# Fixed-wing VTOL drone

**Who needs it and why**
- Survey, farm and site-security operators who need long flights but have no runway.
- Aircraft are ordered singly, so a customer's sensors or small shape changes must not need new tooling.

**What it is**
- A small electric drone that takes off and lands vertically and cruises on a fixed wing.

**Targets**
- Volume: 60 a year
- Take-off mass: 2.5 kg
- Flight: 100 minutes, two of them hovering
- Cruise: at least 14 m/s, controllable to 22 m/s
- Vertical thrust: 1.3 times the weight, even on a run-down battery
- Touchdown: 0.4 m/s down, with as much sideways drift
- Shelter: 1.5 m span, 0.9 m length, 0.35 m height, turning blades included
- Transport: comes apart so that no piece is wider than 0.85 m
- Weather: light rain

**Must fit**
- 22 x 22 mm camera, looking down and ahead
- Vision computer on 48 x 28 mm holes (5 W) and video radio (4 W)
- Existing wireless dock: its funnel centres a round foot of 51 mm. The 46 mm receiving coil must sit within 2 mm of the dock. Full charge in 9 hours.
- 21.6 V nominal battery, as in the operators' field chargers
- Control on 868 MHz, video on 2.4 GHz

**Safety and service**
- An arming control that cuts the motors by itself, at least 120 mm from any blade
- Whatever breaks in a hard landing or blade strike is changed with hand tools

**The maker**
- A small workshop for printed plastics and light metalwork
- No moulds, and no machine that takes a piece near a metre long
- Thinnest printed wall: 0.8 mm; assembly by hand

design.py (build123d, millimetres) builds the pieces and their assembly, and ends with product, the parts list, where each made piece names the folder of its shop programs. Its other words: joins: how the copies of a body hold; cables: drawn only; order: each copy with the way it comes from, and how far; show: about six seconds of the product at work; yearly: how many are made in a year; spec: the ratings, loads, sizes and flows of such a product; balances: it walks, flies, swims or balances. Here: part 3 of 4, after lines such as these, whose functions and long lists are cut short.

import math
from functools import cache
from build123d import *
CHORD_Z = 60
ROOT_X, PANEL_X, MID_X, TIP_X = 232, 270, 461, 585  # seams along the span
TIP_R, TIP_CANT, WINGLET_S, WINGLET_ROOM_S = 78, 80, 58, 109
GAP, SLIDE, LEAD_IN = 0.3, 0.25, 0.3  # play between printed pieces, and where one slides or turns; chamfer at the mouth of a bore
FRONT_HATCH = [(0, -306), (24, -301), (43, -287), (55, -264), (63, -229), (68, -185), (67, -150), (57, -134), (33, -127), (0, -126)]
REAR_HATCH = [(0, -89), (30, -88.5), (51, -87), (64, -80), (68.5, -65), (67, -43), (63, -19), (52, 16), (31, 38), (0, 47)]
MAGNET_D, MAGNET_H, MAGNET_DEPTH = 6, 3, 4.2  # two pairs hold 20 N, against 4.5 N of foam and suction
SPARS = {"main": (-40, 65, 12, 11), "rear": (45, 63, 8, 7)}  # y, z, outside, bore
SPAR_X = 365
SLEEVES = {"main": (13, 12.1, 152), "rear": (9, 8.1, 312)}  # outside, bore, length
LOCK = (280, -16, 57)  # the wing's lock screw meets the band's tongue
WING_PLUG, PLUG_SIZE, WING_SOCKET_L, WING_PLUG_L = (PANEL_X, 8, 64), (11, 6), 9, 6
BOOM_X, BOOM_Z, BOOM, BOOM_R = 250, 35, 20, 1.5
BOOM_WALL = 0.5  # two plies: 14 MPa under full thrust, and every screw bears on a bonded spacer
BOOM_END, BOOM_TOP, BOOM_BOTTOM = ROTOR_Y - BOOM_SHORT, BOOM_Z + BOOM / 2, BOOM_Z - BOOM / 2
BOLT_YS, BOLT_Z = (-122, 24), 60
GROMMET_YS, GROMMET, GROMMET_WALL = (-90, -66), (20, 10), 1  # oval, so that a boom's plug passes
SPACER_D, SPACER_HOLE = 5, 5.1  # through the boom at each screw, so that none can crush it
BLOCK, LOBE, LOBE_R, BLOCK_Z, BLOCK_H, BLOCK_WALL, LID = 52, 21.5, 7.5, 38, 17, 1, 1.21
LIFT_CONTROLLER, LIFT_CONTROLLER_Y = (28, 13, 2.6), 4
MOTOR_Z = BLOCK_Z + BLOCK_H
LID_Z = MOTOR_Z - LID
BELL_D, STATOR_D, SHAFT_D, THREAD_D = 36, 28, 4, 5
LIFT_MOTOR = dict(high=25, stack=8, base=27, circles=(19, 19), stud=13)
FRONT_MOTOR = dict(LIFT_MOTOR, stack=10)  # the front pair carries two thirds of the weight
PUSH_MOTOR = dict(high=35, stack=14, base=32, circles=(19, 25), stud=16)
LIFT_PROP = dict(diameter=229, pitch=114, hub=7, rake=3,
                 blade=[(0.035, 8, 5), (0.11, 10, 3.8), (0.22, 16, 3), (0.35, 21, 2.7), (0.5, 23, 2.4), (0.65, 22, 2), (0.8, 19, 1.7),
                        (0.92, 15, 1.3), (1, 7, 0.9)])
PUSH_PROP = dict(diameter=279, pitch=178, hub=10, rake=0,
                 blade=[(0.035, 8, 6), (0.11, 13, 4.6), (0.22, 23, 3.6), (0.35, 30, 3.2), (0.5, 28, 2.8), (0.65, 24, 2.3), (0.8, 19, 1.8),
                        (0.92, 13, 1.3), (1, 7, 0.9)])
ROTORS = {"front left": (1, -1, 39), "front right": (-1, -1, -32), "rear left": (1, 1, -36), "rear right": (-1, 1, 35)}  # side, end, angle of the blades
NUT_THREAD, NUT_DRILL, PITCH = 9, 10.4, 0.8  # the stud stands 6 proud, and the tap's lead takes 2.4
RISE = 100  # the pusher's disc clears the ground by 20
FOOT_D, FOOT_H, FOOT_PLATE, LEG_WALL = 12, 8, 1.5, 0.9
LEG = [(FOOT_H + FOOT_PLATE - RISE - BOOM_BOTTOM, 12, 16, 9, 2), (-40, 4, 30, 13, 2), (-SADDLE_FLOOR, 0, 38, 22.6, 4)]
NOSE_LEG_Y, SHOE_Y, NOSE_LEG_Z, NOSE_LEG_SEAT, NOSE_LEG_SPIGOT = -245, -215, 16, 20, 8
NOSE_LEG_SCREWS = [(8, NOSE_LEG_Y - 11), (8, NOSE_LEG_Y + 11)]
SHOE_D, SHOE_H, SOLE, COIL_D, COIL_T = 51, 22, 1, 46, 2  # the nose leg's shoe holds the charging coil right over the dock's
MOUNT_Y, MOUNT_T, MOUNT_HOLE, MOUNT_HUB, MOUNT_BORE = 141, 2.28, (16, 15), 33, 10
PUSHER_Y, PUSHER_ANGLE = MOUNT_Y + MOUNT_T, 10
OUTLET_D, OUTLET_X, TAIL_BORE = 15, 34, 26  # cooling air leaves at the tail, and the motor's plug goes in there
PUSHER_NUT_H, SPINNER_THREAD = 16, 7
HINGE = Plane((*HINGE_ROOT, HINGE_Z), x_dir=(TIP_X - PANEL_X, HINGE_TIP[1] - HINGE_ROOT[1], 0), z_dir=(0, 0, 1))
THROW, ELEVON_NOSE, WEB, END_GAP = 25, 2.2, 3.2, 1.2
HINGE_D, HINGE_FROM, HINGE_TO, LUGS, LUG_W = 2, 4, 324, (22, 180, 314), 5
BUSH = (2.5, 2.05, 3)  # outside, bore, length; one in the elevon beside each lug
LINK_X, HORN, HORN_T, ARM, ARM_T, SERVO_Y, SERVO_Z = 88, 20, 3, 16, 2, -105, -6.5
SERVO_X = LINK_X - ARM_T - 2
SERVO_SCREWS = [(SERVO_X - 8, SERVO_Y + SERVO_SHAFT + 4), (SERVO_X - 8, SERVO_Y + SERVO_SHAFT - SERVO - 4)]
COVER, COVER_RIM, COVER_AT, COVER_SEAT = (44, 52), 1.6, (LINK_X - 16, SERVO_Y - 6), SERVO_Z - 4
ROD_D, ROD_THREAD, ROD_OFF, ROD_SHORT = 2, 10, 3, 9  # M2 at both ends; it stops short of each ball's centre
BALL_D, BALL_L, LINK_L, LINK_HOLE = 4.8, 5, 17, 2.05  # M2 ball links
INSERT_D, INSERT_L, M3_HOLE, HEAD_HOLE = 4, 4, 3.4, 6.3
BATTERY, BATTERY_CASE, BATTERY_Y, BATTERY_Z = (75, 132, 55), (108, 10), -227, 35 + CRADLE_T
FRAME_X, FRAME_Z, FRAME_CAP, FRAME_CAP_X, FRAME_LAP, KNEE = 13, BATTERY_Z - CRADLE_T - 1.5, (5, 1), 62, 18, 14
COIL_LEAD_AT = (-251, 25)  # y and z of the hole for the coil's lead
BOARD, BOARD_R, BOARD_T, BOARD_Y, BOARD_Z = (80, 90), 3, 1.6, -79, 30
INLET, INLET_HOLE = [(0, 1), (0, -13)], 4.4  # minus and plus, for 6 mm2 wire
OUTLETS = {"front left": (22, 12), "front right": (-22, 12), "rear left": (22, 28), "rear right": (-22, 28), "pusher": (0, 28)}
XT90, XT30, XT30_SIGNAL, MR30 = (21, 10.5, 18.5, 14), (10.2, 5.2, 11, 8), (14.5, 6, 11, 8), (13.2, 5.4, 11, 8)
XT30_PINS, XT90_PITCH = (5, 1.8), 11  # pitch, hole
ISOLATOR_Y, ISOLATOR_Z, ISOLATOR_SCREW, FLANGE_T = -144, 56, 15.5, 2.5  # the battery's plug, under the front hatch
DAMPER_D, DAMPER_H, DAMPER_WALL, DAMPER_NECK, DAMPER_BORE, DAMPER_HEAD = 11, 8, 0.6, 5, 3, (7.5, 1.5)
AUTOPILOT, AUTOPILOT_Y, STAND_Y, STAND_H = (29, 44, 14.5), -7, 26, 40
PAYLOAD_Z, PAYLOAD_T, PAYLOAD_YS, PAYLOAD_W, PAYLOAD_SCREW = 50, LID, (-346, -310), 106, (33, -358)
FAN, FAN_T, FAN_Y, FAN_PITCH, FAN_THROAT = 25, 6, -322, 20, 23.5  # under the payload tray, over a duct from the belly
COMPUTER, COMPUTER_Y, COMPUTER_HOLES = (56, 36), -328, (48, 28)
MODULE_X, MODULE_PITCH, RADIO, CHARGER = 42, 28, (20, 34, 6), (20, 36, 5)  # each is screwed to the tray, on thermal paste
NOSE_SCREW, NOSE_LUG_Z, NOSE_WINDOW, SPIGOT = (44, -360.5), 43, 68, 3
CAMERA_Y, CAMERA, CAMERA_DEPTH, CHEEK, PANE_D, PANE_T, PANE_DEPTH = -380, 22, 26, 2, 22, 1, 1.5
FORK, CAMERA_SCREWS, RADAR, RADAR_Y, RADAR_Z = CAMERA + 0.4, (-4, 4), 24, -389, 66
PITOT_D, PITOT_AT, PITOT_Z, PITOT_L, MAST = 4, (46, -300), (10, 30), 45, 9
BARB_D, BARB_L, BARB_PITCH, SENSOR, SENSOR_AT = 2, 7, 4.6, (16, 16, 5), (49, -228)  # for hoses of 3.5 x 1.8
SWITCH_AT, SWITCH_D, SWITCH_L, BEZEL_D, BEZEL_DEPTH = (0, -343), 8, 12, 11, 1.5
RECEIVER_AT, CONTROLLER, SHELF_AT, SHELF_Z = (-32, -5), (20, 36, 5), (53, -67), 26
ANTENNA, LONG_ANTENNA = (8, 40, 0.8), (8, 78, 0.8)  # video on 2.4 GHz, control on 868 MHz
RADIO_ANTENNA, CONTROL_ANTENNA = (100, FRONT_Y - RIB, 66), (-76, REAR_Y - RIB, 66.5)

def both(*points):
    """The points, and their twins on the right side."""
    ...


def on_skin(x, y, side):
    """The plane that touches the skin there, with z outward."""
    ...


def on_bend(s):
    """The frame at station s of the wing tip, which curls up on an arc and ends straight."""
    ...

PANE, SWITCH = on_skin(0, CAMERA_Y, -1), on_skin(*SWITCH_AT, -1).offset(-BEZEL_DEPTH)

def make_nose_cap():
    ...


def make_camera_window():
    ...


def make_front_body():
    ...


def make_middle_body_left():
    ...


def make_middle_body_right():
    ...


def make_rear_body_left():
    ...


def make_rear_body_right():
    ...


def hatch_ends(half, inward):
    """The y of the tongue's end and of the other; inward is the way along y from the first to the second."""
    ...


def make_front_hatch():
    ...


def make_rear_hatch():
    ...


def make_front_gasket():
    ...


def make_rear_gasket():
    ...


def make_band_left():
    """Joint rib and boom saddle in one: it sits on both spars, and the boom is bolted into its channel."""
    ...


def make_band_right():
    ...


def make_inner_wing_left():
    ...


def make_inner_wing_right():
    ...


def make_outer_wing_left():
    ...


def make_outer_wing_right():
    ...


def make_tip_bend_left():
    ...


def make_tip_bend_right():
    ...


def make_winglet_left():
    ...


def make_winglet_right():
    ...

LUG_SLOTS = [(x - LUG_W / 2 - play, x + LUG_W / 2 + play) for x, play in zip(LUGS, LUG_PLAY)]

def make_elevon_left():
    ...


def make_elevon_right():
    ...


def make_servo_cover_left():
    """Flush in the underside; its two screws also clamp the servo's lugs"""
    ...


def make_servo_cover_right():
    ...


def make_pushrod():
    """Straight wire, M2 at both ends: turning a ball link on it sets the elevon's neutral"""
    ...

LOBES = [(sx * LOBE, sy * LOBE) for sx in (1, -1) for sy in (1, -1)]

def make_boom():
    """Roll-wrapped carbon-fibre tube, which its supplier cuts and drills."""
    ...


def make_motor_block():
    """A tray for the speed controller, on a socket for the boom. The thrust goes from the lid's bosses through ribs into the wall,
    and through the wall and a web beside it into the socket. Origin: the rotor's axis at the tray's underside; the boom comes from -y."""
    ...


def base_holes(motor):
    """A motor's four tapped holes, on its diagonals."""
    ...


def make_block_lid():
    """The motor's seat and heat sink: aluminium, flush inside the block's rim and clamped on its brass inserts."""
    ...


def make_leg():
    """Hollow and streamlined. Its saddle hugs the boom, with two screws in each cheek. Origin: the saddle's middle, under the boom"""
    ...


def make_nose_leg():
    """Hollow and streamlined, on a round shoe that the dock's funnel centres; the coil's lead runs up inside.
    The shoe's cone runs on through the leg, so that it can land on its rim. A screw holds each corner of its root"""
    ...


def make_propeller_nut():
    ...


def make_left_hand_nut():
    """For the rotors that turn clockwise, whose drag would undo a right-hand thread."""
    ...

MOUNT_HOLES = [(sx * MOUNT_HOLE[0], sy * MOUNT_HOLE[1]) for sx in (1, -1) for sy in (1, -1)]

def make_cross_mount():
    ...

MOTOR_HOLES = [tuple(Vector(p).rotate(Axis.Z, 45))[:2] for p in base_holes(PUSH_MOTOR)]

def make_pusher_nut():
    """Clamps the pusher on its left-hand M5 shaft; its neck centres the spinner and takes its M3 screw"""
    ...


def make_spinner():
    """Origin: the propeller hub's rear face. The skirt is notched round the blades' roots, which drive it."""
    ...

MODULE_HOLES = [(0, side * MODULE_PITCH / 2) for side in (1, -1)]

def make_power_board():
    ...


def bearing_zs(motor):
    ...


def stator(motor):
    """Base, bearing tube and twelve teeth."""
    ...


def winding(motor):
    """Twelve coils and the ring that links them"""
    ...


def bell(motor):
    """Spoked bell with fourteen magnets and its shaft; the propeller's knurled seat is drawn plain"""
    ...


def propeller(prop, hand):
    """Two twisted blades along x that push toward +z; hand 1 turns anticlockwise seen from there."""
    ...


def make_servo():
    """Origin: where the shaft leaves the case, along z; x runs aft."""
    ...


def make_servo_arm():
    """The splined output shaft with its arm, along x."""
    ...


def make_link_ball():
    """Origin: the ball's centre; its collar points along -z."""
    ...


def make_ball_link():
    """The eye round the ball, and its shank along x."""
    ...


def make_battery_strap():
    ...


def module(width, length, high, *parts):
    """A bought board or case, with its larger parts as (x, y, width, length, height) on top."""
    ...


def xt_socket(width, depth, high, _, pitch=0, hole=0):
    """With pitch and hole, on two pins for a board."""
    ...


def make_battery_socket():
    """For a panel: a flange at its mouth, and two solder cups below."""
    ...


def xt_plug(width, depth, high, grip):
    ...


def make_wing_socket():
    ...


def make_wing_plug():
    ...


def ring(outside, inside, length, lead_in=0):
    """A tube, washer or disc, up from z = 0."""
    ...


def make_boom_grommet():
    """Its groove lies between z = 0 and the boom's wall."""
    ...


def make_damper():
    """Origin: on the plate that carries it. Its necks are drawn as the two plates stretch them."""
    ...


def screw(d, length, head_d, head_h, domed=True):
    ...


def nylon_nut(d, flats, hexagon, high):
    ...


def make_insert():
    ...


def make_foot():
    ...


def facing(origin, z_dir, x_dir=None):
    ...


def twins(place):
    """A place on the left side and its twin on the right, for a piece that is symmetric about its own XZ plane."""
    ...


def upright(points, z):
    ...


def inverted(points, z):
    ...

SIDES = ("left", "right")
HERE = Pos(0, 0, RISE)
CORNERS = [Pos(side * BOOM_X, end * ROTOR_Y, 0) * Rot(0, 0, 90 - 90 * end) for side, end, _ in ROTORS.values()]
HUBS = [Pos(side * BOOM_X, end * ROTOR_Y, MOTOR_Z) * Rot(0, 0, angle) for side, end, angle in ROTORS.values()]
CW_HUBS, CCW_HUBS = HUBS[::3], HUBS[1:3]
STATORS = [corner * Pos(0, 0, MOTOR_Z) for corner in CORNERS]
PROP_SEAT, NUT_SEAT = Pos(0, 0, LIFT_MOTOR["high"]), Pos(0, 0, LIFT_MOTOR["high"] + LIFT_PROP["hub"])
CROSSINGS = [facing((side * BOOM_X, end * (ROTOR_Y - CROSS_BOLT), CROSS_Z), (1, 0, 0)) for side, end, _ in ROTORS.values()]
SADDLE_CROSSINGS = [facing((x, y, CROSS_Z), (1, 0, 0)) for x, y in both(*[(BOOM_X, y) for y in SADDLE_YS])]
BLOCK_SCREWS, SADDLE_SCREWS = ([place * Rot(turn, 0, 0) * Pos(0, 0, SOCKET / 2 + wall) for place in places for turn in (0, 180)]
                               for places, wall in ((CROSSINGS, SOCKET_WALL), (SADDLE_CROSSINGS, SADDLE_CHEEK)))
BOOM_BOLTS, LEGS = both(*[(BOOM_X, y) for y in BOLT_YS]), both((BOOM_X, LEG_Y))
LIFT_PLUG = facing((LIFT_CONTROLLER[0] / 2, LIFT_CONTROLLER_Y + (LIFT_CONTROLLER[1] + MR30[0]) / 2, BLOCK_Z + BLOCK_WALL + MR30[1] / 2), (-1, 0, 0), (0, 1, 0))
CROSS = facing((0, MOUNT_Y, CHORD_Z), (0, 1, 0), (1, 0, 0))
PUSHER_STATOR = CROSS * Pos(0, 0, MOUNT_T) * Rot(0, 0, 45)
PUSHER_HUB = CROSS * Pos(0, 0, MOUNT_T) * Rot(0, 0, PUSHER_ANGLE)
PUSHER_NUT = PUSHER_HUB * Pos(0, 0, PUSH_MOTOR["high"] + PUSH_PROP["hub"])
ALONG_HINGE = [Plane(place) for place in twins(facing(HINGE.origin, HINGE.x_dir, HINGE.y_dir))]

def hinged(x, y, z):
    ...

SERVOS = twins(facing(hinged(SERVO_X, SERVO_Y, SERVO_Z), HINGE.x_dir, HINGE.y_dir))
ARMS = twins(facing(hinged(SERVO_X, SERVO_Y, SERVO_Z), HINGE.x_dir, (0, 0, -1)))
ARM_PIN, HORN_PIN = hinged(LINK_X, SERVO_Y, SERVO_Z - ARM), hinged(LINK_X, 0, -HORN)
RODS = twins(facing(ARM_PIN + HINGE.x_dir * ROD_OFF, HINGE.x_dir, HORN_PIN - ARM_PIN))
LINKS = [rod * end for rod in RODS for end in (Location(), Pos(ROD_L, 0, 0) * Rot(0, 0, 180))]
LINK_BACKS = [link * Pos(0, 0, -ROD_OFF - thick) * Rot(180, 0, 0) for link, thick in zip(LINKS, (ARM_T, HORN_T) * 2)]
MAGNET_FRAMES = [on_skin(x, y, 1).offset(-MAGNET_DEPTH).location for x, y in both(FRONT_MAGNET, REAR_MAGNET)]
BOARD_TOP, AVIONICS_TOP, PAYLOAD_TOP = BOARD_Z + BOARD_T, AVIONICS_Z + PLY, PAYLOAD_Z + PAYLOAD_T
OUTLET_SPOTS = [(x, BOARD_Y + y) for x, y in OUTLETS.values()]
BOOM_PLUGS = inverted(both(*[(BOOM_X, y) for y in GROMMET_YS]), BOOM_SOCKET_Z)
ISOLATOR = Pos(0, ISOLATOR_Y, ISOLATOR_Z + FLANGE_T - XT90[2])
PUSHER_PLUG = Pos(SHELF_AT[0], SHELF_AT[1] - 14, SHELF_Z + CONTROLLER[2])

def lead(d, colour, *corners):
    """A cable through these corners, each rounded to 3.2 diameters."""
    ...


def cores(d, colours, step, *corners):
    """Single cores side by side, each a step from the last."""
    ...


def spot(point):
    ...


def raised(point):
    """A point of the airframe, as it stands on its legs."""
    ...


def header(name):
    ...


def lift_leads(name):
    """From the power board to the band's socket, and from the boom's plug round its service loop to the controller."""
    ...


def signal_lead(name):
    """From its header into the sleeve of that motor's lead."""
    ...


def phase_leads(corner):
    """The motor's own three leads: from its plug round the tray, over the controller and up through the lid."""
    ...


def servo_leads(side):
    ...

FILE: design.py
def hose(step, top):
    """From a barb of the probe to one of the sensor; step: -1 for the total pressure, 1 for the static."""
    probe, sensor = (PITOT_AT[0], PITOT_AT[1] + step * BARB_PITCH / 2), (SENSOR_AT[0], SENSOR_AT[1] - step * BARB_PITCH / 2)
    return lead(3.5, "white", (*probe, PITOT_Z[1] + 2), (*probe, top), (*sensor, top), (*sensor, BATTERY_Z + SENSOR[2] + 1))


def cables():
    pilot_front, pilot_back, pilot_side = AUTOPILOT_Y - AUTOPILOT[1] / 2, AUTOPILOT_Y + AUTOPILOT[1] / 2, AUTOPILOT[0] / 2
    socket_y, computer_front, board_z = COMPUTER_Y + 15.5, COMPUTER_Y - COMPUTER[1] / 2, PAYLOAD_TOP + 7
    pack_y, pack_z = BATTERY_Y + BATTERY_CASE[0] / 2 - 6, BATTERY_Z + BATTERY[2]
    pole, cups = XT90_PITCH / 2, ISOLATOR.position.Z - 5.5
    (_, minus_y), (_, plus_y), coil_y, (hole_y, hole_z) = *INLET, SHOE_Y - 8, COIL_LEAD_AT
    plug, controller_back = PUSHER_PLUG.position, SHELF_AT[1] + CONTROLLER[1] / 2 - 3
    aerial_x, aerial_y, fan_z = RADIO_ANTENNA[0] - ANTENNA[0] / 2, RADIO_ANTENNA[1] - 0.6, PAYLOAD_Z - FAN_T / 2
    return [
        # battery to its plug, and the socket to the power board
        *(lead(5, colour, (x, pack_y, pack_z), (x, pack_y, pack_z + 17), (x, ISOLATOR_Y, pack_z + 17), (x, ISOLATOR_Y, ISOLATOR_Z + FLANGE_T + XT90[3]))
          for x, colour in ((pole, "red"), (-pole, "black"))),
        *(lead(5, colour, (x, ISOLATOR_Y + 2.5, cups), (x, -115, top), (0, BOARD_Y + y, top), (0, BOARD_Y + y, BOARD_TOP))
          for x, y, top, colour in ((pole, plus_y, 48, "red"), (-pole, minus_y, 54, "black"))),
        # lift controllers and their motors
        *(run for name in ROTORS for run in lift_leads(name)), *(signal_lead(name) for name in OUTLETS),
        *(phase for corner in CORNERS for phase in phase_leads(corner)),
        # pusher controller, and its motor's three sleeved cores
        lead(4.5, "black", (*OUTLET_SPOTS[4], BOARD_TOP + XT30[2] + XT30[3]), (*OUTLET_SPOTS[4], 84), (plug.X - 6, controller_back, 84),
             (plug.X - 6, controller_back, plug.Z)),
        lead(4.5, "black", plug + (0, 0, MR30[2] + MR30[3]), (plug.X, plug.Y, 78), (plug.X + 7, -45, 78), (plug.X, 30, 76), (OUTLET_X, 110, CHORD_Z),
             (OUTLET_X, PUSHER_Y + 2.5, CHORD_Z), (PUSH_MOTOR["base"] / 2 - 0.2, PUSHER_Y + 2.5, CHORD_Z)),
        # servos, with a plug at each wing root
        *servo_leads(1), *servo_leads(-1),
        # power board to autopilot: servo rail; 5 V with voltage, current and the two switching lines; motor signals
        lead(2, "red", header("servo"), (*header("servo")[:2], 51), (12, -88, 51), (12, pilot_front, 51)),
        lead(2.5, "red", header("autopilot"), (*header("autopilot")[:2], 63), (-12, -98, 63), (-12, -72, 51), (-12, pilot_front, 51)),
        lead(2, "white", header("signals"), (*header("signals")[:2], 46), (26, header("signals")[1], 46), (26, -25, 50), (pilot_side, -25, 50)),
        # arming switch to the power board
        *cores(1.2, ("red", "black"), (1.2, 0, 1), header("switch"), (*header("switch")[:2], 43), (40, -100, 43), (61, -125, 44), (61, -300, 44),
               (40, -341, 44), SWITCH.offset(-SWITCH_L - 5.5).origin, SWITCH.offset(-SWITCH_L).origin),
        # autopilot to satellite receiver, control receiver, computer, airspeed sensor and fan
        lead(1.5, "grey", (6, pilot_back, 52), (6, pilot_back + 6, 52), (16, STAND_Y - 4, 66), (19, STAND_Y, 86), (12.5, STAND_Y, 86)),
        *cores(1, ("red", "black", "white"), (0, 1, 0), (-pilot_side, RECEIVER_AT[1], 46), (RECEIVER_AT[0] + 6, RECEIVER_AT[1], 46)),
        lead(2, "blue", (-pilot_side, -22, 52), (-49, -22, 52), (-49, -250, 62), (-49, socket_y, 83), (6, socket_y, 83), (6, socket_y, board_z + 2.6)),
        lead(1.5, "grey", (pilot_side, -17, 48), (41, -17, 48), (41, -140, 48), (SENSOR_AT[0], -205, 40), (SENSOR_AT[0], SENSOR_AT[1] + SENSOR[1] / 2, 40)),
        *cores(1, ("red", "black"), (0, 0, 1), (-pilot_side, -26, fan_z), (-52, -26, fan_z), (-52, FAN_Y, fan_z), (-FAN / 2, FAN_Y, fan_z)),
        # payload: 12 V to the computer, and on to camera, radar and radio
        lead(2, "red", header("payload"), (*header("payload")[:2], 50), (-44, -135, 50), (-44, -250, 53), (-44, socket_y, 77), (-6, socket_y, 77),
             (-6, socket_y, board_z + 2.6)),
        lead(1.5, "yellow", (0, computer_front, board_z), (0, -352, board_z), (0, -356, 66), (0, -361.5, 63)),
        lead(1.5, "grey", (8, computer_front, board_z), (8, -352, board_z), (8, -357, 84), (8, RADAR_Y - 1, 84), (8, RADAR_Y - 1, RADAR_Z + 12)),
        lead(1.5, "blue", (COMPUTER[0] / 2, COMPUTER_Y, board_z - 2), (MODULE_X - 10, COMPUTER_Y, board_z - 2)),
        # coax: the radio to an antenna on each side of the battery, and the control receiver to its own
        lead(1.2, "black", (MODULE_X + 10, COMPUTER_Y + 6, 55), (66, COMPUTER_Y + 6, 55), (88, aerial_y, 55), (aerial_x, aerial_y, 55)),
        lead(1.2, "black", (MODULE_X, COMPUTER_Y - 17, 55), (MODULE_X, -349.5, 55), (MODULE_X, -349.5, 73), (-60, -335, 73), (-88, aerial_y, 55),
             (-aerial_x, aerial_y, 55)),
        lead(1.2, "black", (RECEIVER_AT[0] - 6, RECEIVER_AT[1], 45), (-63, RECEIVER_AT[1], 45), (-63, CONTROL_ANTENNA[1] - ANTENNA[2] / 2, 55),
             (CONTROL_ANTENNA[0] + ANTENNA[0] / 2, CONTROL_ANTENNA[1] - ANTENNA[2] / 2, 55)),
        # charging: the coil up the nose leg to its board, and on to the power board
        lead(1.5, "red", (0, coil_y, SOLE - RISE + COIL_T + 0.3), (0, coil_y, -92), (0, SHOE_Y, -84), (0, SHOE_Y, -72), (0, NOSE_LEG_Y, 0),
             (0, NOSE_LEG_Y, hole_z), (4 - FRAME_X, hole_y, hole_z), (-56, hole_y, hole_z + 1), (-60, hole_y, 41), (-62, -300, 42),
             (-62, COMPUTER_Y + 6, 55), (-MODULE_X - 10, COMPUTER_Y, 55)),
        *cores(1.5, ("red", "black"), (1.5, 0, 1.5), (-MODULE_X - 6, COMPUTER_Y + 18, 55), (-56, -280, 55), (-56, header("charger")[1], 51),
               (*header("charger")[:2], 51), header("charger")),
        # total and static pressure to the airspeed sensor
        hose(-1, 66), hose(1, 61),
    ]


# ======== Pieces, joins and order ========

def copies(name, *numbers):
    return [f"{name}-{n}" for n in numbers]


def first(name, count):
    return copies(name, *range(1, count + 1))


def made(name, material, finish):
    return {name: {"folder": name.lower().replace(" ", "_"), "material": material, "finish": finish}}


def bought(name, grams, finish, material="plastic", **more):
    return {"bought": name, "grams": grams, "finish": finish, "material": material, **more}


def tapped(d, pitch, points, z0, z1, male=False, **more):
    return [{"male": male, "d": d, "pitch": pitch, "from": [x, y, z0], "to": [x, y, z1], **more} for x, y in points]


def motor_pieces(kind, name, motor, grams, bells):
    """bells: each version's name, and whether its shaft has a left-hand thread."""
    stud = lambda left: tapped(THREAD_D, PITCH, [(0, 0)], motor["high"], motor["high"] + motor["stud"], True, left=left)
    return {f"{kind} stator": bought(name, grams[0], "#1b1b1e paint", "aluminium", threads=tapped(3, 0.5, base_holes(motor), 0, 4.5)),
            f"{kind} winding": bought(name, grams[1], "copper", "copper"),
            f"{kind} bearing": bought(name, 0.8, "steel", "steel"),
            **{version: bought(name, grams[2], "#1b1b1e paint", "steel", threads=stud(left)) for version, left in bells.items()}}


def pieces():
    white = ["Front body", "Front hatch", "Rear hatch",
             *(f"{name} {side}" for side in SIDES
               for name in ("Middle body", "Rear body", "Inner wing", "Outer wing", "Tip bend", "Winglet", "Elevon", "Servo cover"))]
    black = ["Nose cap", "Band left", "Band right", "Motor block", "Leg", "Nose leg", "Spinner", "Nose bracket", "Receiver stand", "Battery tray"]
    servo, wing_connector = "digital metal-gear wing servo 30 x 30 x 10, 6 V, 0.55 N m", "3-pin blind-mate connector, 3 A, "
    link = "ball link M2, bolt-through, 4.8 brass ball in a nylon eye"
    listed = [
        *(made(name, "PA12", "#e4e2e6 paint") for name in white),
        *(made(name, "PA12", "#141416 plastic") for name in black),
        made("Avionics tray", "plywood", "plywood"),
        *(made(name, "aluminium 6061-T6", "#141416") for name in ("Block lid", "Payload tray")),
        made("Cross mount", "aluminium 6061-T6", "#1b1b1e"),
        made("Propeller nut", "aluminium 6061-T6", "aluminium"),
        made("Left hand nut", "aluminium 6061-T6", "aluminium"),
        made("Pusher nut", "aluminium 6061-T6", "aluminium"),
        made("Pushrod", "stainless steel 304", "stainless steel"),
        made("Camera window", "acrylic", "clear"),
        made("Power board", "FR4", "green"),
        motor_pieces("Front lift", "brushless outrunner motor 2810, 700 rpm/V, 22 V, 430 W", FRONT_MOTOR, (25.5, 12, 24),
                     {"Front lift bell CCW": False, "Front lift bell CW": True}),
        motor_pieces("Lift", "brushless outrunner motor 2808, 600 rpm/V, 22 V, 280 W", LIFT_MOTOR, (22, 10, 22.4),
                     {"Lift bell CCW": False, "Lift bell CW": True}),
        motor_pieces("Pusher", "brushless outrunner motor 2814, 520 rpm/V, 22 V, 410 W", PUSH_MOTOR, (36, 15, 33.4), {"Pusher bell": True}),
        {"Propeller CCW": bought("propeller 9 x 4.5, anticlockwise, to 16000 rpm", 10, "#18181a plastic", "PA6-GF30"),
         "Propeller CW": bought("propeller 9 x 4.5, clockwise, to 16000 rpm", 10, "#18181a plastic", "PA6-GF30"),
         "Pusher propeller": bought("propeller 11 x 7", 15, "#18181a plastic", "PA6-GF30"),
         "Main spar": bought(f"carbon-fibre tube 12 x 11 x {2 * SPAR_X}", 20.5, "black", "carbon fibre"),
         "Rear spar": bought(f"carbon-fibre tube 8 x 7 x {2 * SPAR_X}", 13.4, "black", "carbon fibre"),
         "Boom": bought(f"carbon-fibre square tube {BOOM} x {BOOM} x {BOOM_WALL}, twill, cut to {2 * BOOM_END} and drilled", 31.5, "#222225 plastic", "carbon fibre"),
         "Main sleeve": bought(f"carbon-fibre tube 13 x 12.1 x {SLEEVES['main'][2]}", 4.2, "black", "carbon fibre"),
         "Rear sleeve": bought(f"carbon-fibre tube 9 x 8.1 x {SLEEVES['rear'][2]}", 5.8, "black", "carbon fibre"),
         "Hinge rod": bought(f"carbon-fibre rod 2 x {HINGE_TO - HINGE_FROM:.0f}", 1.5, "black", "carbon fibre"),
         "Spacer": bought(f"aluminium spacer {SPACER_D} x 3.2 x {BOOM}", 0.6, "aluminium", "aluminium"),
         "Standoff": bought(f"round aluminium standoff M3, {SPACER_D} x {BOOM}", 0.8, "aluminium", "aluminium",
                            threads=tapped(3, 0.5, [(0, 0)], 0, BOOM)),
         "Servo": bought(servo, 21, "dark grey plastic", "aluminium"),
         "Servo arm": bought(servo, 2, "black plastic", "steel"),
         "Hinge bush": bought("thin-wall brass tube {} x {} x {}".format(*BUSH), 0.04, "brass", "brass"),
         "Ball link": bought(link, 0.3, "black plastic", "PA6",
                             threads=[{"male": False, "d": ROD_D, "pitch": 0.4, "from": [LINK_L, 0, 0], "to": [LINK_L - ROD_THREAD, 0, 0]}]),
         "Link ball": bought(link, 0.4, "brass", "brass"),
         "Wing socket": bought(wing_connector + "socket", 0.8, "black plastic", "PA6"),
         "Wing plug": bought(wing_connector + "plug", 0.8, "black plastic", "PA6"),
         "Battery": bought("lithium-ion battery 6S2P 21700, 21.6 V 10 Ah, 132 x 75 x 55, with 80 A slow fuse, balancing protection board and thermistor",
                           900, "#2c5fb0 plastic"),
         "Battery strap": bought("hook-and-loop strap 16 x 320", 3.2, "black fabric", "fabric", flexible=True),
         "Battery socket": bought("XT90 panel socket, 90 A", 9, "yellow plastic", "PA6"),
         "Battery plug": bought("XT90-S anti-spark lead plug, 90 A", 8, "yellow plastic", "PA6"),
         "Motor socket": bought("XT30 board socket, 30 A", 0.9, "yellow plastic", "PA6"),
         "Motor plug": bought("XT30 lead plug, 30 A", 1, "yellow plastic", "PA6"),
         "Boom socket": bought("XT30 (2+2) angled socket, 30 A and two signal pins", 1.3, "black plastic", "PA6"),
         "Boom plug": bought("XT30 (2+2) lead plug, 30 A and two signal pins", 1.3, "black plastic", "PA6"),
         "Pusher socket": bought("MR30 three-pole socket, 30 A", 1.2, "yellow plastic", "PA6"),
         "Pusher plug": bought("MR30 three-pole lead plug, 30 A", 1.3, "yellow plastic", "PA6"),
         "Lift socket": bought("MR30 three-pole angled socket, 30 A", 1.2, "yellow plastic", "PA6"),
         "Lift plug": bought("MR30 three-pole lead plug, 30 A", 1.3, "yellow plastic", "PA6"),
         "Lift controller": bought("brushless speed controller 35 A, 6S, with current limit, coated", 7, "#1d3f2a plastic", "FR4"),
         "Pusher controller": bought("brushless speed controller 35 A, 6S, with current limit and heat sink", 14, "#b8321f plastic", "FR4"),
         "Autopilot": bought("autopilot with inertial sensor and barometer, 13 outputs, 5 V 1.5 W", 22, "#23407a plastic", "FR4"),
         "Satellite receiver": bought("GNSS receiver with compass, 5 V 0.3 W", 12, "#c9a27c plastic", "FR4"),
         "Control receiver": bought("radio-control receiver 868 MHz with band filter, 5 V 0.3 W", 2, "black plastic", "FR4"),
         "Arming switch": bought("sealed latching push switch 8 mm for arming, 30 V 0.5 A", 2, "red plastic", "PA6"),
         "Computer": bought("vision computer with heat sink, 12 V 5 W", 28, "#2e6b3e plastic", "FR4",
                            threads=tapped(2, 0.4, [(x * COMPUTER_HOLES[0] / 2, y * COMPUTER_HOLES[1] / 2) for x in (1, -1)
                                                    for y in (1, -1)], 0, 5.6)),
         "Radio": bought("encrypted data and video radio 2.4 GHz in a finned case, 12 V 4 W", 14, "grey plastic", "aluminium",
                         threads=tapped(2, 0.4, MODULE_HOLES, 0, RADIO[2])),
         "Fan": bought(f"ball-bearing fan {FAN} x {FAN} x {FAN_T}, 5 V 0.6 W, 1.3 l/s", 5, "black plastic"),
         "Control antenna": bought("flat self-adhesive dipole antenna 868 MHz, 78 x 8, with U.FL coax", 1.2, "black plastic", "FR4"),
         "Antenna": bought("flat self-adhesive dipole antenna 2.4 GHz, 40 x 8, with U.FL coax", 0.7, "black plastic", "FR4"),
         "Camera": bought("camera module 22 x 22, 5 V 1 W", 16, "black plastic",
                          threads=[{"male": False, "d": 2, "pitch": 0.4, "from": [side * CAMERA / 2, y, 0], "to": [side * (CAMERA / 2 - 4), y, 0]}
                                   for side in (1, -1) for y in CAMERA_SCREWS]),
         "Radar": bought("60 GHz radar range sensor, 5 V 0.6 W", 4, "#2e6b3e plastic", "FR4"),
         "Airspeed sensor": bought("digital differential pressure sensor with two barbs, 5 V", 3, "#2e6b3e plastic", "FR4"),
         "Pitot tube": bought("pitot-static probe 4 mm on a mast, with two barbs", 2.5, "aluminium", "aluminium"),
         "Charging coil": bought("wireless charging coil 46 mm on ferrite, 40 W", 13, "copper", "copper"),
         "Charging board": bought("wireless charging receiver for 6S on an aluminium base, 25.2 V 1.5 A, with thermal cut-out", 9, "#2e6b3e plastic", "aluminium",
                                  threads=tapped(2, 0.4, MODULE_HOLES, 0, CHARGER[2])),
         "Front gasket": bought("extra-soft microcellular foam tape 2 x 2, 4 kPa, self-adhesive, 520 long", 0.3, "grey foam", "foam"),
         "Rear gasket": bought("extra-soft microcellular foam tape 2 x 2, 4 kPa, self-adhesive, 440 long", 0.3, "grey foam", "foam"),
         "Damper": bought(f"hollow silicone damping ball {DAMPER_D} x {DAMPER_H}, 30 Shore A, for holes of {DAMPER_NECK}", 0.3, "blue rubber", "silicone"),
         "Sole": bought(f"self-adhesive rubber pad {SHOE_D} x {SOLE}", 2.4, "black rubber", "rubber EPDM"),
         "Boom grommet": bought("oval rubber grommet for a slot of {} x {}".format(*GROMMET), 0.3, "black rubber", "rubber EPDM")},
        {name: {"bought": size} for name, size in {
            "Foot": f"FOOT {FOOT_D}x{FOOT_H}", "Magnet": f"MAGNET {MAGNET_D}x{MAGNET_H}", "Insert": f"INSERT M3x{INSERT_L}",
            "Lock nut": "ISO10511 M3", "Washer": "ISO7089 M3",
            "Boom bolt": "ISO4762 M3x40", "Tray screw": "TAPPING 2.2x6.5", "Servo screw": "TAPPING 2.2x9.5", "Socket screw": "TAPPING 2.2x9.5",
            "Fan screw": "ISO7045 M2x10", "Fan nut": "ISO10511 M2", "Module screw": "ISO7045 M2x5",
            "Link screw": "ISO4762 M2x12", "Link washer": "ISO7089 M2", "Link nut": "ISO10511 M2",
            "Computer screw": "ISO7045 M2x6", "Camera screw": "ISO7045 M2x5"}.items()},
        {name: {"bought": size, "finish": "blackened steel"} for name, size in {
            "Block screw": "ISO7380 M3x6", "Lid screw": "ISO7380 M3x6", "Motor screw": "ISO7380 M3x5", "Mount screw": "ISO7380 M3x6",
            "Pusher screw": "ISO7380 M3x6", "Spinner screw": "ISO7380 M3x6", "Saddle screw": "ISO7380 M3x6", "Leg screw": "ISO7380 M3x8",
            "Nose screw": "ISO7380 M3x6", "Wing screw": "ISO7380 M3x6"}.items()},
    ]
    return {name: piece for some in listed for name, piece in some.items()}


PROPELLERS = ["Propeller CW-1", "Propeller CCW-1", "Propeller CCW-2", "Propeller CW-2"]
BELLS = ["Front lift bell CW-1", "Front lift bell CCW-1", "Lift bell CCW-1", "Lift bell CW-1"]
MOTORS = [("Front lift", 1), ("Front lift", 2), ("Lift", 1), ("Lift", 2)]
NUTS = ["Left hand nut-1", "Propeller nut-1", "Propeller nut-2", "Left hand nut-2"]
LID_INSERTS = [copies("Insert", *range(4 * k + 1, 4 * k + 5)) for k in range(4)]
MOUNT_INSERTS = copies("Insert", 17, 18, 19, 20)
NOSE_INSERTS, LOCK_INSERTS, NOSE_LEG_INSERTS = copies("Insert", 21, 22), copies("Insert", 23, 24), copies("Insert", 25, 26, 27, 28)


def joins():
    # Machine screws without a lock nut go in with medium thread-locker, which isn't listed
    # A hinge rod is bonded in the root lug only, since nylon grows with heat and carbon doesn't. The rest of it is waxed: the epoxy in the
    # other two lugs sets as a close seat in which it slides. The elevon's bushes are bonded with the rod through them, so that they lie in line.
    glued = [("Rear body left", "Rear body right"), ("Middle body left", "Middle body right"), ("Camera window", "Nose cap"),
             ("Pitot tube", "Front body"), ("Charging coil", "Nose leg"), ("Sole", "Nose leg"), ("Arming switch", "Front body"),
             ("Front gasket", "Front body"), ("Rear gasket", "Rear body left"), ("Pusher controller", "Rear body left"), ("Radar", "Nose bracket"),
             ("Satellite receiver", "Receiver stand"), ("Airspeed sensor", "Battery tray"),
             *((name, "Avionics tray") for name in ("Autopilot", "Control receiver", "Receiver stand")), ("Control antenna", "Middle body right")]
    out = [["Battery plug-1", "Battery socket-1", "press"], ["Pusher socket-1", "Pusher controller-1", "solder"],
           ["Pusher plug-1", "Pusher socket-1", "press"], *([insert, "Nose leg-1", "press"] for insert in NOSE_LEG_INSERTS)]
    for n, side in enumerate(SIDES, 1):
        chain = ["Front body", *(f"{name} {side}" for name in ("Middle body", "Rear body", "Band"))]
        panels = [f"{name} {side}" for name in ("Inner wing", "Outer wing", "Tip bend", "Winglet")]
        glued += [*zip(chain, chain[1:]), *zip(panels, panels[1:]), *((spar, host) for spar in ("Main spar", "Rear spar") for host in chain[2:])]
        out += [[f"{name}-{k}", f"{host}-1", "glue"] for name, k, host in (
            ("Main sleeve", n, panels[0]), ("Rear sleeve", n, panels[0]), ("Rear sleeve", n, panels[1]), ("Wing plug", n, panels[0]),
            ("Hinge rod", n, panels[0]), *(("Hinge bush", k, f"Elevon {side}") for k in range(3 * n - 2, 3 * n + 1)),
            ("Wing socket", n, chain[3]), ("Boom socket", n, chain[3]), ("Boom socket", n + 2, chain[3]),
            ("Magnet", n, chain[1]), ("Magnet", n + 2, chain[2]), ("Magnet", n + 4, "Front hatch"), ("Magnet", n + 6, "Rear hatch"),
            ("Antenna", n, "Front body"))]
        out += [[f"Foot-{n}", f"Leg-{n}", "glue"], [f"Battery strap-{n}", "Battery-1", "tie"],
                *([copy, f"Boom-{n}", "glue"] for copy in (*copies("Spacer", n, n + 2), *copies("Standoff", *range(n, 9, 2)))),
                [NOSE_INSERTS[n - 1], "Front body-1", "press"], [LOCK_INSERTS[n - 1], f"Band {side}-1", "press"],
                *([insert, f"Rear body {side}-1", "press"] for insert in MOUNT_INSERTS[2 * n - 2:2 * n])]
    for n in range(1, 5):
        out += [[f"Lift controller-{n}", f"Motor block-{n}", "glue"], [f"Magnet-{n}", f"Magnet-{n + 4}", "magnet"],
                [f"Boom plug-{n}", f"Boom socket-{n}", "press"],
                [f"Lift socket-{n}", f"Lift controller-{n}", "solder"], [f"Lift socket-{n}", f"Motor block-{n}", "glue"],
                [f"Lift plug-{n}", f"Lift socket-{n}", "press"],
                *([insert, f"Motor block-{n}", "press"] for insert in LID_INSERTS[n - 1])]
    for n in range(1, 6):
        out += [[f"Motor socket-{n}", "Power board-1", "solder"], [f"Motor plug-{n}", f"Motor socket-{n}", "press"]]
    return [[f"{a}-1", f"{b}-1", "glue"] for a, b in glued] + out


UP, DOWN, FORE, AFT, LEFT = Vector(0, 0, 1), Vector(0, 0, -1), Vector(0, -1, 0), Vector(0, 1, 0), Vector(1, 0, 0)


def put(names, way=None, travel=20):
    return {"put": [names] if isinstance(names, str) else names, **({} if way is None else {"from": spot(way), "travel": travel})}


def slid(name, *moves):
    return {"put": [name], "path": [spot(move) for move in moves]}


def group(name, *steps):
    return {"group": name, "steps": list(steps)}


def motor_unit(kind, n, rotor):
    return [f"{kind} stator-{n}", f"{kind} winding-{n}", rotor, *copies(f"{kind} bearing", 2 * n - 1, 2 * n)]


def body_order():
    """The shell is bonded first. All that may need changing then goes in through the hatches or the open nose."""
    return [
        put("Rear body left-1"), put("Rear body right-1", -LEFT), put(MOUNT_INSERTS, AFT),
        group("middle body", put("Middle body left-1"), put("Middle body right-1", -LEFT), slid("Control antenna-1", FORE * 30, LEFT * 50, UP * 100)),
        put("@middle body", FORE),
        group("front body", put("Front body-1"), put([*NOSE_INSERTS, "Pitot tube-1"], DOWN, 30),
              *(slid(f"Antenna-{n}", FORE * 5, LEFT * 70 * way, UP * 100) for n, way in ((1, -1), (2, 1)))),
        put("@front body", FORE, 30),
        put(["Main spar-1", "Rear spar-1"], LEFT, 2 * SPAR_X),
        *(put(f"Magnet-{n}", Plane(frame).z_dir) for n, frame in enumerate(MAGNET_FRAMES, 1)), put(["Front gasket-1", "Rear gasket-1"], UP, 30),
        put("Arming switch-1", SWITCH.z_dir),
        group("nose leg", put("Nose leg-1"), put(NOSE_LEG_INSERTS, UP), put("Charging coil-1", DOWN), put("Sole-1", DOWN)),
        put("@nose leg", DOWN), put(first("Leg screw", 4), UP),
        group("pusher controller", put("Pusher controller-1"), put("Pusher socket-1", UP)),
        slid("@pusher controller", UP * 52, (-30, 10, 0), UP * 60),
        put(first("Damper", 4), UP),
        group("avionics", put("Avionics tray-1"), put(["Autopilot-1", "Control receiver-1", "Receiver stand-1"], UP), put("Satellite receiver-1", UP)),
        slid("@avionics", UP * 33, FORE * 35, UP * 70),
        group("power", put("Power board-1"), put(first("Motor socket", 5), UP)),
        slid("@power", UP * 15, FORE * 14, UP * 16, FORE * 110, UP * 90), put(first("Tray screw", 4), UP), put(first("Motor plug", 5), UP),
        slid("Battery tray-1", UP * 33, AFT * 20, UP * 90), put(copies("Tray screw", 5, 6, 7, 8), UP), slid("Airspeed sensor-1", UP * 40, -LEFT * 30, UP * 80),
        put("Battery socket-1", UP, 110), put(first("Socket screw", 2), UP),
        group("sensors", put("Nose bracket-1"), put("Camera-1", -PANE.z_dir, 50), put(copies("Camera screw", 1, 3), LEFT),
              put(copies("Camera screw", 2, 4), -LEFT), put("Radar-1", FORE)),
        group("payload", put("Payload tray-1"), put("Fan-1", DOWN), put(first("Fan screw", 2), DOWN), put(first("Fan nut", 2), UP),
              put(["Computer-1", "Radio-1", "Charging board-1"], UP), put([*first("Computer screw", 4), *first("Module screw", 4)], DOWN),
              put(copies("Damper", 5, 6, 7, 8), UP), put("@sensors", UP, 40)),
        slid("@payload", FORE * 4, UP * 2, FORE * 70), put(copies("Tray screw", 9, 10), UP),
        group("nose", put("Nose cap-1"), put("Camera window-1", PANE.z_dir)), put("@nose", FORE, 70), put(first("Nose screw", 2), DOWN),
    ]


def boom_order(n, side, out):
    """A boom is built and wired on the bench, plugged into its band, and held by two bolts."""
    return [
        group(f"band {side}", put(f"Band {side}-1"), put([LOCK_INSERTS[n - 1], *copies("Boom socket", n, n + 2)], DOWN, 40), put(f"Wing socket-{n}", out)),
        put(f"@band {side}", out, 140),
        group(f"boom {side}", put(f"Boom-{n}"), put([*copies("Boom grommet", n, n + 2), *copies("Spacer", n, n + 2)], UP),
              put(copies("Standoff", *range(n, 9, 2)), out), *rotor_order(n, f"front {side}"), *rotor_order(n + 2, f"rear {side}")),
        put(copies("Boom plug", n, n + 2), DOWN, 30), put(f"@boom {side}", DOWN, 30),
        put(copies("Boom bolt", n, n + 2), UP, 60), put(copies("Washer", n, n + 2), DOWN), put(copies("Lock nut", n, n + 2), DOWN),
        group(f"leg {side}", put(f"Leg-{n}"), put(f"Foot-{n}", DOWN)), put(f"@leg {side}", DOWN),
        put(copies("Saddle screw", 2 * n - 1, 2 * n + 3), LEFT), put(copies("Saddle screw", 2 * n, 2 * n + 4), -LEFT),
    ]


def rotor_order(n, name):
    end = ROTORS[name][1]
    four = range(4 * n - 3, 4 * n + 1)
    return [
        group(f"{name} controller", put(f"Lift controller-{n}"), put(f"Lift socket-{n}", AFT * end)),
        group(f"{name} block", put(f"Motor block-{n}"), put(LID_INSERTS[n - 1], UP), put(f"@{name} controller", UP)), put(f"@{name} block", AFT * end, 50),
        put(f"Block screw-{2 * n - 1}", LEFT), put(f"Block screw-{2 * n}", -LEFT),
        group(f"{name} motor", put(f"Block lid-{n}"), put(motor_unit(*MOTORS[n - 1], BELLS[n - 1]), UP), put(copies("Motor screw", *four), DOWN)),
        slid(f"Lift plug-{n}", LEFT * -end * 7, UP * 30), put(f"@{name} motor", UP),
        put(copies("Lid screw", *four), UP),
    ]


def wing_order(n, side, out):
    """Sleeves and plug are set on the waxed spars and in the socket, and the wing is bonded over them there. So it always fits, and draws off again."""
    along, aft, ends = ALONG_HINGE[n - 1].z_dir, ALONG_HINGE[n - 1].x_dir, (2 * n - 1, 2 * n)
    to_horn = Plane(RODS[n - 1]).x_dir
    return [
        group(f"elevon {side}", put(f"Elevon {side}-1"), *(slid(f"Hinge bush-{k}", along * (BUSH[2] + 0.25), -aft * 10) for k in range(3 * n - 2, 3 * n + 1))),
        group(f"pushrod {side}", put(f"Pushrod-{n}"),
              *(put([f"Ball link-{k}", f"Link ball-{k}"], to_horn * way) for k, way in zip(ends, (-1, 1)))),
        group(f"wing {side}", put(f"Inner wing {side}-1"), put(f"Outer wing {side}-1", out), put(f"Tip bend {side}-1", out),
              put(f"Winglet {side}-1", Plane(twins(on_bend(WINGLET_S))[n - 1]).x_dir),
              put(f"@elevon {side}", aft), put(f"Hinge rod-{n}", -along, 340),
              put([f"Servo-{n}", f"Servo arm-{n}"], DOWN, 30), put(f"Servo cover {side}-1", DOWN, 30), put(copies("Servo screw", n, n + 2), DOWN),
              put(f"@pushrod {side}", along, 10), put(copies("Link screw", *ends), along, 14),
              put(copies("Link washer", *ends), -along, 8), put(copies("Link nut", *ends), -along, 8)),
        put([f"Main sleeve-{n}", f"Rear sleeve-{n}", f"Wing plug-{n}"], out, 110), put(f"@wing {side}", out, 320), put(f"Wing screw-{n}", DOWN),
    ]


def hatch_order(name, half, inward, magnets):
    """The tongue goes under the ledge first; then the lid swings down onto its magnets."""
    edge = on_skin(0, hatch_ends(half, inward)[0], 1)
    return [group(name, put(f"{name}-1"), *(put(f"Magnet-{n + 4}", -Plane(MAGNET_FRAMES[n - 1]).z_dir) for n in magnets)),
            {**slid(f"@{name}", edge.y_dir * 5 * inward, UP * 40), "turn": {"at": raised(edge.origin), "axis": [inward, 0, 0], "angle": 2.5}}]


def order():
    sides = [(1, "left", LEFT), (2, "right", -LEFT)]
    return [
        *body_order(),
        *(step for side in sides for step in boom_order(*side)),
        *(step for side in sides for step in wing_order(*side)),
        group("pusher", put("Cross mount-1"), put(motor_unit("Pusher", 1, "Pusher bell-1"), AFT), put(first("Pusher screw", 4), FORE)),
        put("@pusher", AFT), put(first("Mount screw", 4), AFT, 50), slid("Pusher plug-1", UP * 46, (-25, 12, 0), UP * 60),
        slid("Battery-1", UP * 23, AFT * 16, UP * 100), {"put": first("Battery strap", 2), "in_place": "threaded"}, put("Battery plug-1", UP, 90),
        *hatch_order("Front hatch", FRONT_HATCH, 1, (1, 2)), *hatch_order("Rear hatch", REAR_HATCH, -1, (3, 4)),
        put(PROPELLERS, UP), put(NUTS, UP),
        put("Pusher propeller-1", AFT), put("Pusher nut-1", AFT), put("Spinner-1", AFT, 35), put("Spinner screw-1", AFT),
    ]


# Balance  the body lifts with the wings: their mean chord of 328 begins at y = -180. Centre of gravity at y = -92 (27%), neutral point
#          at y = -74 (32%): stable by 5.5%
# Cruise   0.385 m2 at 16 m/s, elevons 5 degrees up, about 90 W: two hours from 216 Wh
# Landing  at 0.5 m/s down and as much drift, on the shoe's sole or on its rim
# Shaking  four balls of 0.85 N/mm put the autopilot at 44 Hz and the camera at 60; the slowest rotor turns at 114 Hz in hover
# Heat     the charger's 2.9 W and the radio's 3.3 W go into the payload tray, and the fan blows outside air over it: about 25 K of rise
# Elevons  25 degrees each way from 32 at the servo; the air asks 0.05 N m of it at 25 m/s. Free play: 0.05 in the bushes and 0.02 in each ball, 0.3 degrees

def mechanism():
    """Bodies, joints, linkages and drives. A lift rotor's axis points the way it turns."""
    bodies, joints, loops, drives = {"airframe": []}, [], [], []
    for n, (name, (side, end, _)) in enumerate(ROTORS.items(), 1):
        bodies[f"{name} rotor"] = [BELLS[n - 1], PROPELLERS[n - 1], NUTS[n - 1]]
        joints.append({"name": f"{name} rotor", "type": "hinge", "on": "airframe", "moves": f"{name} rotor",
                       "at": raised(HUBS[n - 1].position + UP * 10), "axis": [0, 0, side * end]})
        rating = {"rated": 0.19, "peak": 0.26, "speed": 12900 * 6} if end < 0 else {"rated": 0.15, "peak": 0.2, "speed": 11000 * 6}
        drives.append({"joint": f"{name} rotor", "by": ["{} stator-{}".format(*MOTORS[n - 1]), BELLS[n - 1]], **rating})
    bodies["pusher"] = ["Pusher bell-1", "Pusher propeller-1", "Pusher nut-1", "Spinner-1", "Spinner screw-1"]
    joints.append({"name": "pusher", "type": "hinge", "on": "airframe", "moves": "pusher", "at": raised((0, PUSHER_Y + 10, CHORD_Z)),
                   "axis": [0, -1, 0]})
    drives.append({"joint": "pusher", "by": ["Pusher stator-1", "Pusher bell-1"], "rated": 0.22, "peak": 0.34, "speed": 9500 * 6})
    swing = round(math.degrees(math.asin(HORN / ARM * math.sin(math.radians(THROW)))))
    for n, (side, sign) in enumerate(zip(SIDES, (1, -1)), 1):
        axis = spot(ALONG_HINGE[n - 1].z_dir * sign)  # a positive turn lifts the trailing edge
        at = lambda p: raised((sign * p.X, p.Y, p.Z))
        ball = lambda k: [f"Link {name}-{k}" for name in ("ball", "screw", "washer", "nut")]
        bodies |= {f"{side} elevon": [f"Elevon {side}-1", *copies("Hinge bush", *range(3 * n - 2, 3 * n + 1)), *ball(2 * n)],
                   f"{side} servo arm": [f"Servo arm-{n}", *ball(2 * n - 1)],
                   f"{side} pushrod": [f"Pushrod-{n}", *copies("Ball link", 2 * n - 1, 2 * n)]}
        joints += [
            {"name": f"{side} servo", "type": "hinge", "on": "airframe", "moves": f"{side} servo arm",
             "at": at(hinged(SERVO_X - 3, SERVO_Y, SERVO_Z)), "axis": axis, "range": [-swing, swing]},
            {"name": f"{side} pushrod", "type": "hinge", "on": f"{side} servo arm", "moves": f"{side} pushrod",
             "at": at(ARM_PIN + HINGE.x_dir * ROD_OFF), "axis": axis},
            {"name": f"{side} elevon", "type": "hinge", "on": "airframe", "moves": f"{side} elevon", "at": at(hinged(LUGS[1], 0, 0)), "axis": axis}]
        loops.append({"between": [f"{side} pushrod", f"{side} elevon"], "at": at(HORN_PIN + HINGE.x_dir * ROD_OFF), "axis": axis})
        drives.append({"joint": f"{side} servo", "by": [f"Servo-{n}", f"Servo arm-{n}"], "rated": 0.4, "peak": 0.55, "speed": 500})
    return {"bodies": bodies, "joints": joints, "loops": loops, "drives": drives}

def show():
    lift = lambda turns: {f"{name} rotor": 360 * turns for name in ROTORS}
    elevons = lambda left, right: {"left servo": left, "right servo": right}
    return [
        {"move": elevons(30, 30), "seconds": 0.5},
        {"move": elevons(0, 0), "seconds": 0.4},
        {"move": lift(4), "seconds": 1.5, "steady": True},
        {"move": {**lift(7), "pusher": 720, **elevons(-15, -15)}, "seconds": 1.2, "steady": True},
        {"move": {"pusher": 1440, **elevons(30, -30)}, "seconds": 0.8, "steady": True},
        {"move": {"pusher": 2160, **elevons(-30, 30)}, "seconds": 0.8, "steady": True},
        {"move": {"pusher": 2880, **elevons(0, 0)}, "seconds": 0.8, "steady": True},
    ]


if __name__ == "__main__":
    insert, magnet, foot, lock_nut = make_insert(), ring(MAGNET_D, 0, MAGNET_H), make_foot(), nylon_nut(3, 5.5, 2.4, 4)
    m3_5, m3_6, m3_8 = (screw(3, length, 5.7, 1.65) for length in (5, 6, 8))
    m3_40, short_tapper, tapper = screw(3, 40, 5.5, 3, domed=False), screw(2.2, 6.5, 4.2, 1.8), screw(2.2, 9.5, 4.2, 1.8)
    spacer, standoff = ring(SPACER_D, 3.2, BOOM), ring(SPACER_D, 3, BOOM)
    boom, motor_block, block_lid, leg = make_boom(), make_motor_block(), make_block_lid(), make_leg()
    propeller_nut, left_hand_nut = make_propeller_nut(), make_left_hand_nut()
    lift_stator, lift_winding, lift_bell, bearing = stator(LIFT_MOTOR), winding(LIFT_MOTOR), bell(LIFT_MOTOR), ring(9, SHAFT_D, 4)
    front_stator, front_winding, front_bell = stator(FRONT_MOTOR), winding(FRONT_MOTOR), bell(FRONT_MOTOR)
    clockwise, anticlockwise = propeller(LIFT_PROP, -1), propeller(LIFT_PROP, 1)
    controller = module(*LIFT_CONTROLLER, *((x, y, 5, 5, 1) for x in (-2, 4, 10) for y in (-3, 3)), (-9.5, 0, 7, 11, 2.4))
    servo, servo_arm, pushrod, strap = make_servo(), make_servo_arm(), make_pushrod(), make_battery_strap()
    bush, ball_link, link_ball = ring(*BUSH), make_ball_link(), make_link_ball()
    m2_12, m2_washer, m2_nut = screw(2, 12, 3.8, 2, domed=False), ring(5, 2.2, 0.3), nylon_nut(2, 4, 1.6, 2.2)
    boom_socket, boom_plug, phase_socket, phase_plug = xt_socket(*XT30_SIGNAL), xt_plug(*XT30_SIGNAL), xt_socket(*MR30), xt_plug(*MR30)
    damper, boom_grommet, antenna = make_damper(), make_boom_grommet(), module(*ANTENNA)
    wing_socket, wing_plug, motor_socket, motor_plug = make_wing_socket(), make_wing_plug(), xt_socket(*XT30, *XT30_PINS), xt_plug(*XT30)
    main_sleeve, rear_sleeve, hinge_rod = ring(*SLEEVES["main"]), ring(*SLEEVES["rear"]), ring(HINGE_D, 0, HINGE_TO - HINGE_FROM, LEAD_IN)
    washer, m2_5, m2_6, m2_10 = ring(7, 3.2, 0.5), *(screw(2, length, 4, 1.6) for length in (5, 6, 10))
    wing_roots = twins(facing(WING_PLUG, LEFT, AFT))
    assembly = Compound(children=[
        HERE * make_nose_cap(),  # Nose cap-1
        HERE * make_front_body(),  # Front body-1
        HERE * make_middle_body_left(),  # Middle body left-1
        HERE * make_middle_body_right(),  # Middle body right-1
        HERE * make_rear_body_left(),  # Rear body left-1
        HERE * make_rear_body_right(),  # Rear body right-1
        HERE * make_front_hatch(),  # Front hatch-1
        HERE * make_rear_hatch(),  # Rear hatch-1
        HERE * make_front_gasket(),  # Front gasket-1
        HERE * make_rear_gasket(),  # Rear gasket-1
        *[HERE * frame * Pos(0, 0, -MAGNET_H) * magnet for frame in MAGNET_FRAMES],  # Magnet
        *[HERE * frame * magnet for frame in MAGNET_FRAMES],  # Magnet
        HERE * PANE.offset(-PANE_DEPTH).location * make_camera_window(),  # Camera window-1
        *[HERE * place * m3_6 for place in inverted(both(NOSE_SCREW), NOSE_LUG_Z - 2.5)],  # Nose screw
        HERE * facing((-SPAR_X, *SPARS["main"][:2]), LEFT) * ring(*SPARS["main"][2:], 2 * SPAR_X, 0.3),  # Main spar-1
        HERE * facing((-SPAR_X, *SPARS["rear"][:2]), LEFT) * ring(*SPARS["rear"][2:], 2 * SPAR_X, 0.3),  # Rear spar-1
        HERE * make_band_left(),  # Band left-1
        HERE * make_band_right(),  # Band right-1
        HERE * make_inner_wing_left(),  # Inner wing left-1
        HERE * make_inner_wing_right(),  # Inner wing right-1
        HERE * make_outer_wing_left(),  # Outer wing left-1
        HERE * make_outer_wing_right(),  # Outer wing right-1
        HERE * make_tip_bend_left(),  # Tip bend left-1
        HERE * make_tip_bend_right(),  # Tip bend right-1
        HERE * make_winglet_left(),  # Winglet left-1
        HERE * make_winglet_right(),  # Winglet right-1
        HERE * make_elevon_left(),  # Elevon left-1
        HERE * make_elevon_right(),  # Elevon right-1
        HERE * make_servo_cover_left(),  # Servo cover left-1
        HERE * make_servo_cover_right(),  # Servo cover right-1
        *[HERE * place * main_sleeve for place in twins(facing((PANEL_X, *SPARS["main"][:2]), LEFT))],  # Main sleeve
        *[HERE * place * rear_sleeve for place in twins(facing((PANEL_X, *SPARS["rear"][:2]), LEFT))],  # Rear sleeve
        *[HERE * plane.offset(HINGE_FROM).location * hinge_rod for plane in ALONG_HINGE],  # Hinge rod
        *[HERE * place * servo for place in SERVOS],  # Servo
        *[HERE * place * servo_arm for place in ARMS],  # Servo arm
        *[HERE * plane.offset(x0 - BUSH[2]).location * bush for plane in ALONG_HINGE for x0, _ in LUG_SLOTS],  # Hinge bush
        *[HERE * place * Pos(ROD_SHORT, 0, 0) * Rot(0, 90, 0) * pushrod for place in RODS],  # Pushrod
        *[HERE * place * ball_link for place in LINKS],  # Ball link
        *[HERE * place * link_ball for place in LINKS],  # Link ball
        *[HERE * place * Pos(0, 0, BALL_L - ROD_OFF) * m2_12 for place in LINKS],  # Link screw
        *[HERE * place * m2_washer for place in LINK_BACKS],  # Link washer
        *[HERE * place * Pos(0, 0, 0.3) * m2_nut for place in LINK_BACKS],  # Link nut
        *[HERE * place * tapper for x, y in SERVO_SCREWS for place in twins(facing(hinged(x, y, COVER_SEAT), DOWN))],  # Servo screw
        *[HERE * place * wing_socket for place in wing_roots],  # Wing socket
        *[HERE * place * wing_plug for place in wing_roots],  # Wing plug
        *[HERE * place * m3_6 for place in inverted(both(LOCK[:2]), LOCK[2] - 2.5)],  # Wing screw
        *[HERE * place * boom for place in upright(both((BOOM_X, 0)), BOOM_Z)],  # Boom
        *[HERE * place * boom_grommet for y in GROMMET_YS for place in upright(both((BOOM_X, y)), BOOM_TOP - BOOM_WALL)],  # Boom grommet
        *[HERE * place * spacer for place in inverted(BOOM_BOLTS, BOOM_TOP)],  # Spacer
        *[HERE * place * Pos(0, 0, -BOOM / 2) * standoff for place in CROSSINGS + SADDLE_CROSSINGS],  # Standoff
        *[HERE * place * m3_40 for place in upright(BOOM_BOLTS, BOLT_Z)],  # Boom bolt
        *[HERE * place * washer for place in inverted(BOOM_BOLTS, BOOM_BOTTOM)],  # Washer
        *[HERE * place * boom_socket for place in BOOM_PLUGS],  # Boom socket
        *[HERE * place * boom_plug for place in BOOM_PLUGS],  # Boom plug
        *[HERE * place * leg for place in upright(LEGS, BOOM_BOTTOM)],  # Leg
        *[HERE * place * m3_6 for place in SADDLE_SCREWS],  # Saddle screw
        *[HERE * place * Pos(0, LEG[0][1], 0) * foot for place in upright(LEGS, FOOT_H - RISE)],  # Foot
        HERE * make_nose_leg(),  # Nose leg-1
        *[HERE * place * m3_8 for place in upright(both(*NOSE_LEG_SCREWS), NOSE_LEG_SEAT)],  # Leg screw
        HERE * Pos(0, SHOE_Y, -RISE) * ring(SHOE_D, 0, SOLE),  # Sole-1
        *[HERE * corner * Pos(0, 0, BLOCK_Z) * motor_block for corner in CORNERS],  # Motor block
        *[HERE * corner * Pos(0, 0, LID_Z) * block_lid for corner in CORNERS],  # Block lid
        *[HERE * corner * Pos(0, LIFT_CONTROLLER_Y, BLOCK_Z + BLOCK_WALL) * controller for corner in CORNERS],  # Lift controller
        *[HERE * corner * LIFT_PLUG * phase_socket for corner in CORNERS],  # Lift socket
        *[HERE * corner * LIFT_PLUG * phase_plug for corner in CORNERS],  # Lift plug
        *[HERE * place * m3_6 for place in BLOCK_SCREWS],  # Block screw
        *[HERE * place * lock_nut for place in inverted(BOOM_BOLTS, BOOM_BOTTOM - 0.5)],  # Lock nut
        *[HERE * corner * place * insert for corner in CORNERS for place in upright(LOBES, LID_Z)],  # Insert
        *[HERE * CROSS * place * insert for place in upright(MOUNT_HOLES, 0)],  # Insert
        *[HERE * place * insert for place in inverted(both(NOSE_SCREW), NOSE_LUG_Z) + inverted(both(LOCK[:2]), LOCK[2])],  # Insert
        *[HERE * place * insert for place in upright(both(*NOSE_LEG_SCREWS), NOSE_LEG_Z)],  # Insert
        *[HERE * corner * place * m3_6 for corner in CORNERS for place in upright(LOBES, MOTOR_Z)],  # Lid screw
        *[HERE * corner * place * m3_5 for corner in CORNERS for place in inverted(base_holes(LIFT_MOTOR), LID_Z)],  # Motor screw
        *[HERE * place * front_stator for place in STATORS[:2]],  # Front lift stator
        *[HERE * place * front_winding for place in STATORS[:2]],  # Front lift winding
        *[HERE * place * Pos(0, 0, z) * bearing for place in STATORS[:2] for z in bearing_zs(FRONT_MOTOR)],  # Front lift bearing
        HERE * HUBS[0] * front_bell,  # Front lift bell CW-1
        HERE * HUBS[1] * front_bell,  # Front lift bell CCW-1
        *[HERE * place * lift_stator for place in STATORS[2:]],  # Lift stator
        *[HERE * place * lift_winding for place in STATORS[2:]],  # Lift winding
        *[HERE * place * Pos(0, 0, z) * bearing for place in STATORS[2:] for z in bearing_zs(LIFT_MOTOR)],  # Lift bearing
        HERE * HUBS[2] * lift_bell,  # Lift bell CCW-1
        HERE * HUBS[3] * lift_bell,  # Lift bell CW-1
        *[HERE * hub * PROP_SEAT * clockwise for hub in CW_HUBS],  # Propeller CW
        *[HERE * hub * PROP_SEAT * anticlockwise for hub in CCW_HUBS],  # Propeller CCW
        *[HERE * hub * NUT_SEAT * left_hand_nut for hub in CW_HUBS],  # Left hand nut
        *[HERE * hub * NUT_SEAT * propeller_nut for hub in CCW_HUBS],  # Propeller nut
        HERE * CROSS * make_cross_mount(),  # Cross mount-1
        *[HERE * CROSS * place * m3_6 for place in upright(MOUNT_HOLES, MOUNT_T)],  # Mount screw
        *[HERE * CROSS * place * m3_6 for place in inverted(MOTOR_HOLES, 0)],  # Pusher screw
        HERE * PUSHER_STATOR * stator(PUSH_MOTOR),  # Pusher stator-1
        HERE * PUSHER_STATOR * winding(PUSH_MOTOR),  # Pusher winding-1
        *[HERE * PUSHER_STATOR * Pos(0, 0, z) * bearing for z in bearing_zs(PUSH_MOTOR)],  # Pusher bearing
        HERE * PUSHER_HUB * bell(PUSH_MOTOR),  # Pusher bell-1
        HERE * PUSHER_NUT * Rot(180, 0, 0) * propeller(PUSH_PROP, 1),  # Pusher propeller-1
        HERE * PUSHER_NUT * make_pusher_nut(),  # Pusher nut-1
        HERE * PUSHER_NUT * make_spinner(),  # Spinner-1
        HERE * PUSHER_NUT * Pos(0, 0, PUSHER_NUT_H + 1.5) * m3_6,  # Spinner screw-1
        HERE * Pos(*SHELF_AT, SHELF_Z) * module(*CONTROLLER, *((x, 1, 1.2, 20, 3) for x in range(-8, 9, 4))),  # Pusher controller-1
        HERE * PUSHER_PLUG * phase_socket,  # Pusher socket-1
        HERE * PUSHER_PLUG * phase_plug,  # Pusher plug-1
        HERE * Pos(0, BOARD_Y, BOARD_Z) * make_power_board(),  # Power board-1
        HERE * ISOLATOR * make_battery_socket(),  # Battery socket-1
        HERE * ISOLATOR * xt_plug(*XT90),  # Battery plug-1
        *[HERE * place * tapper for place in upright(both((ISOLATOR_SCREW, ISOLATOR_Y)), ISOLATOR_Z + FLANGE_T)],  # Socket screw
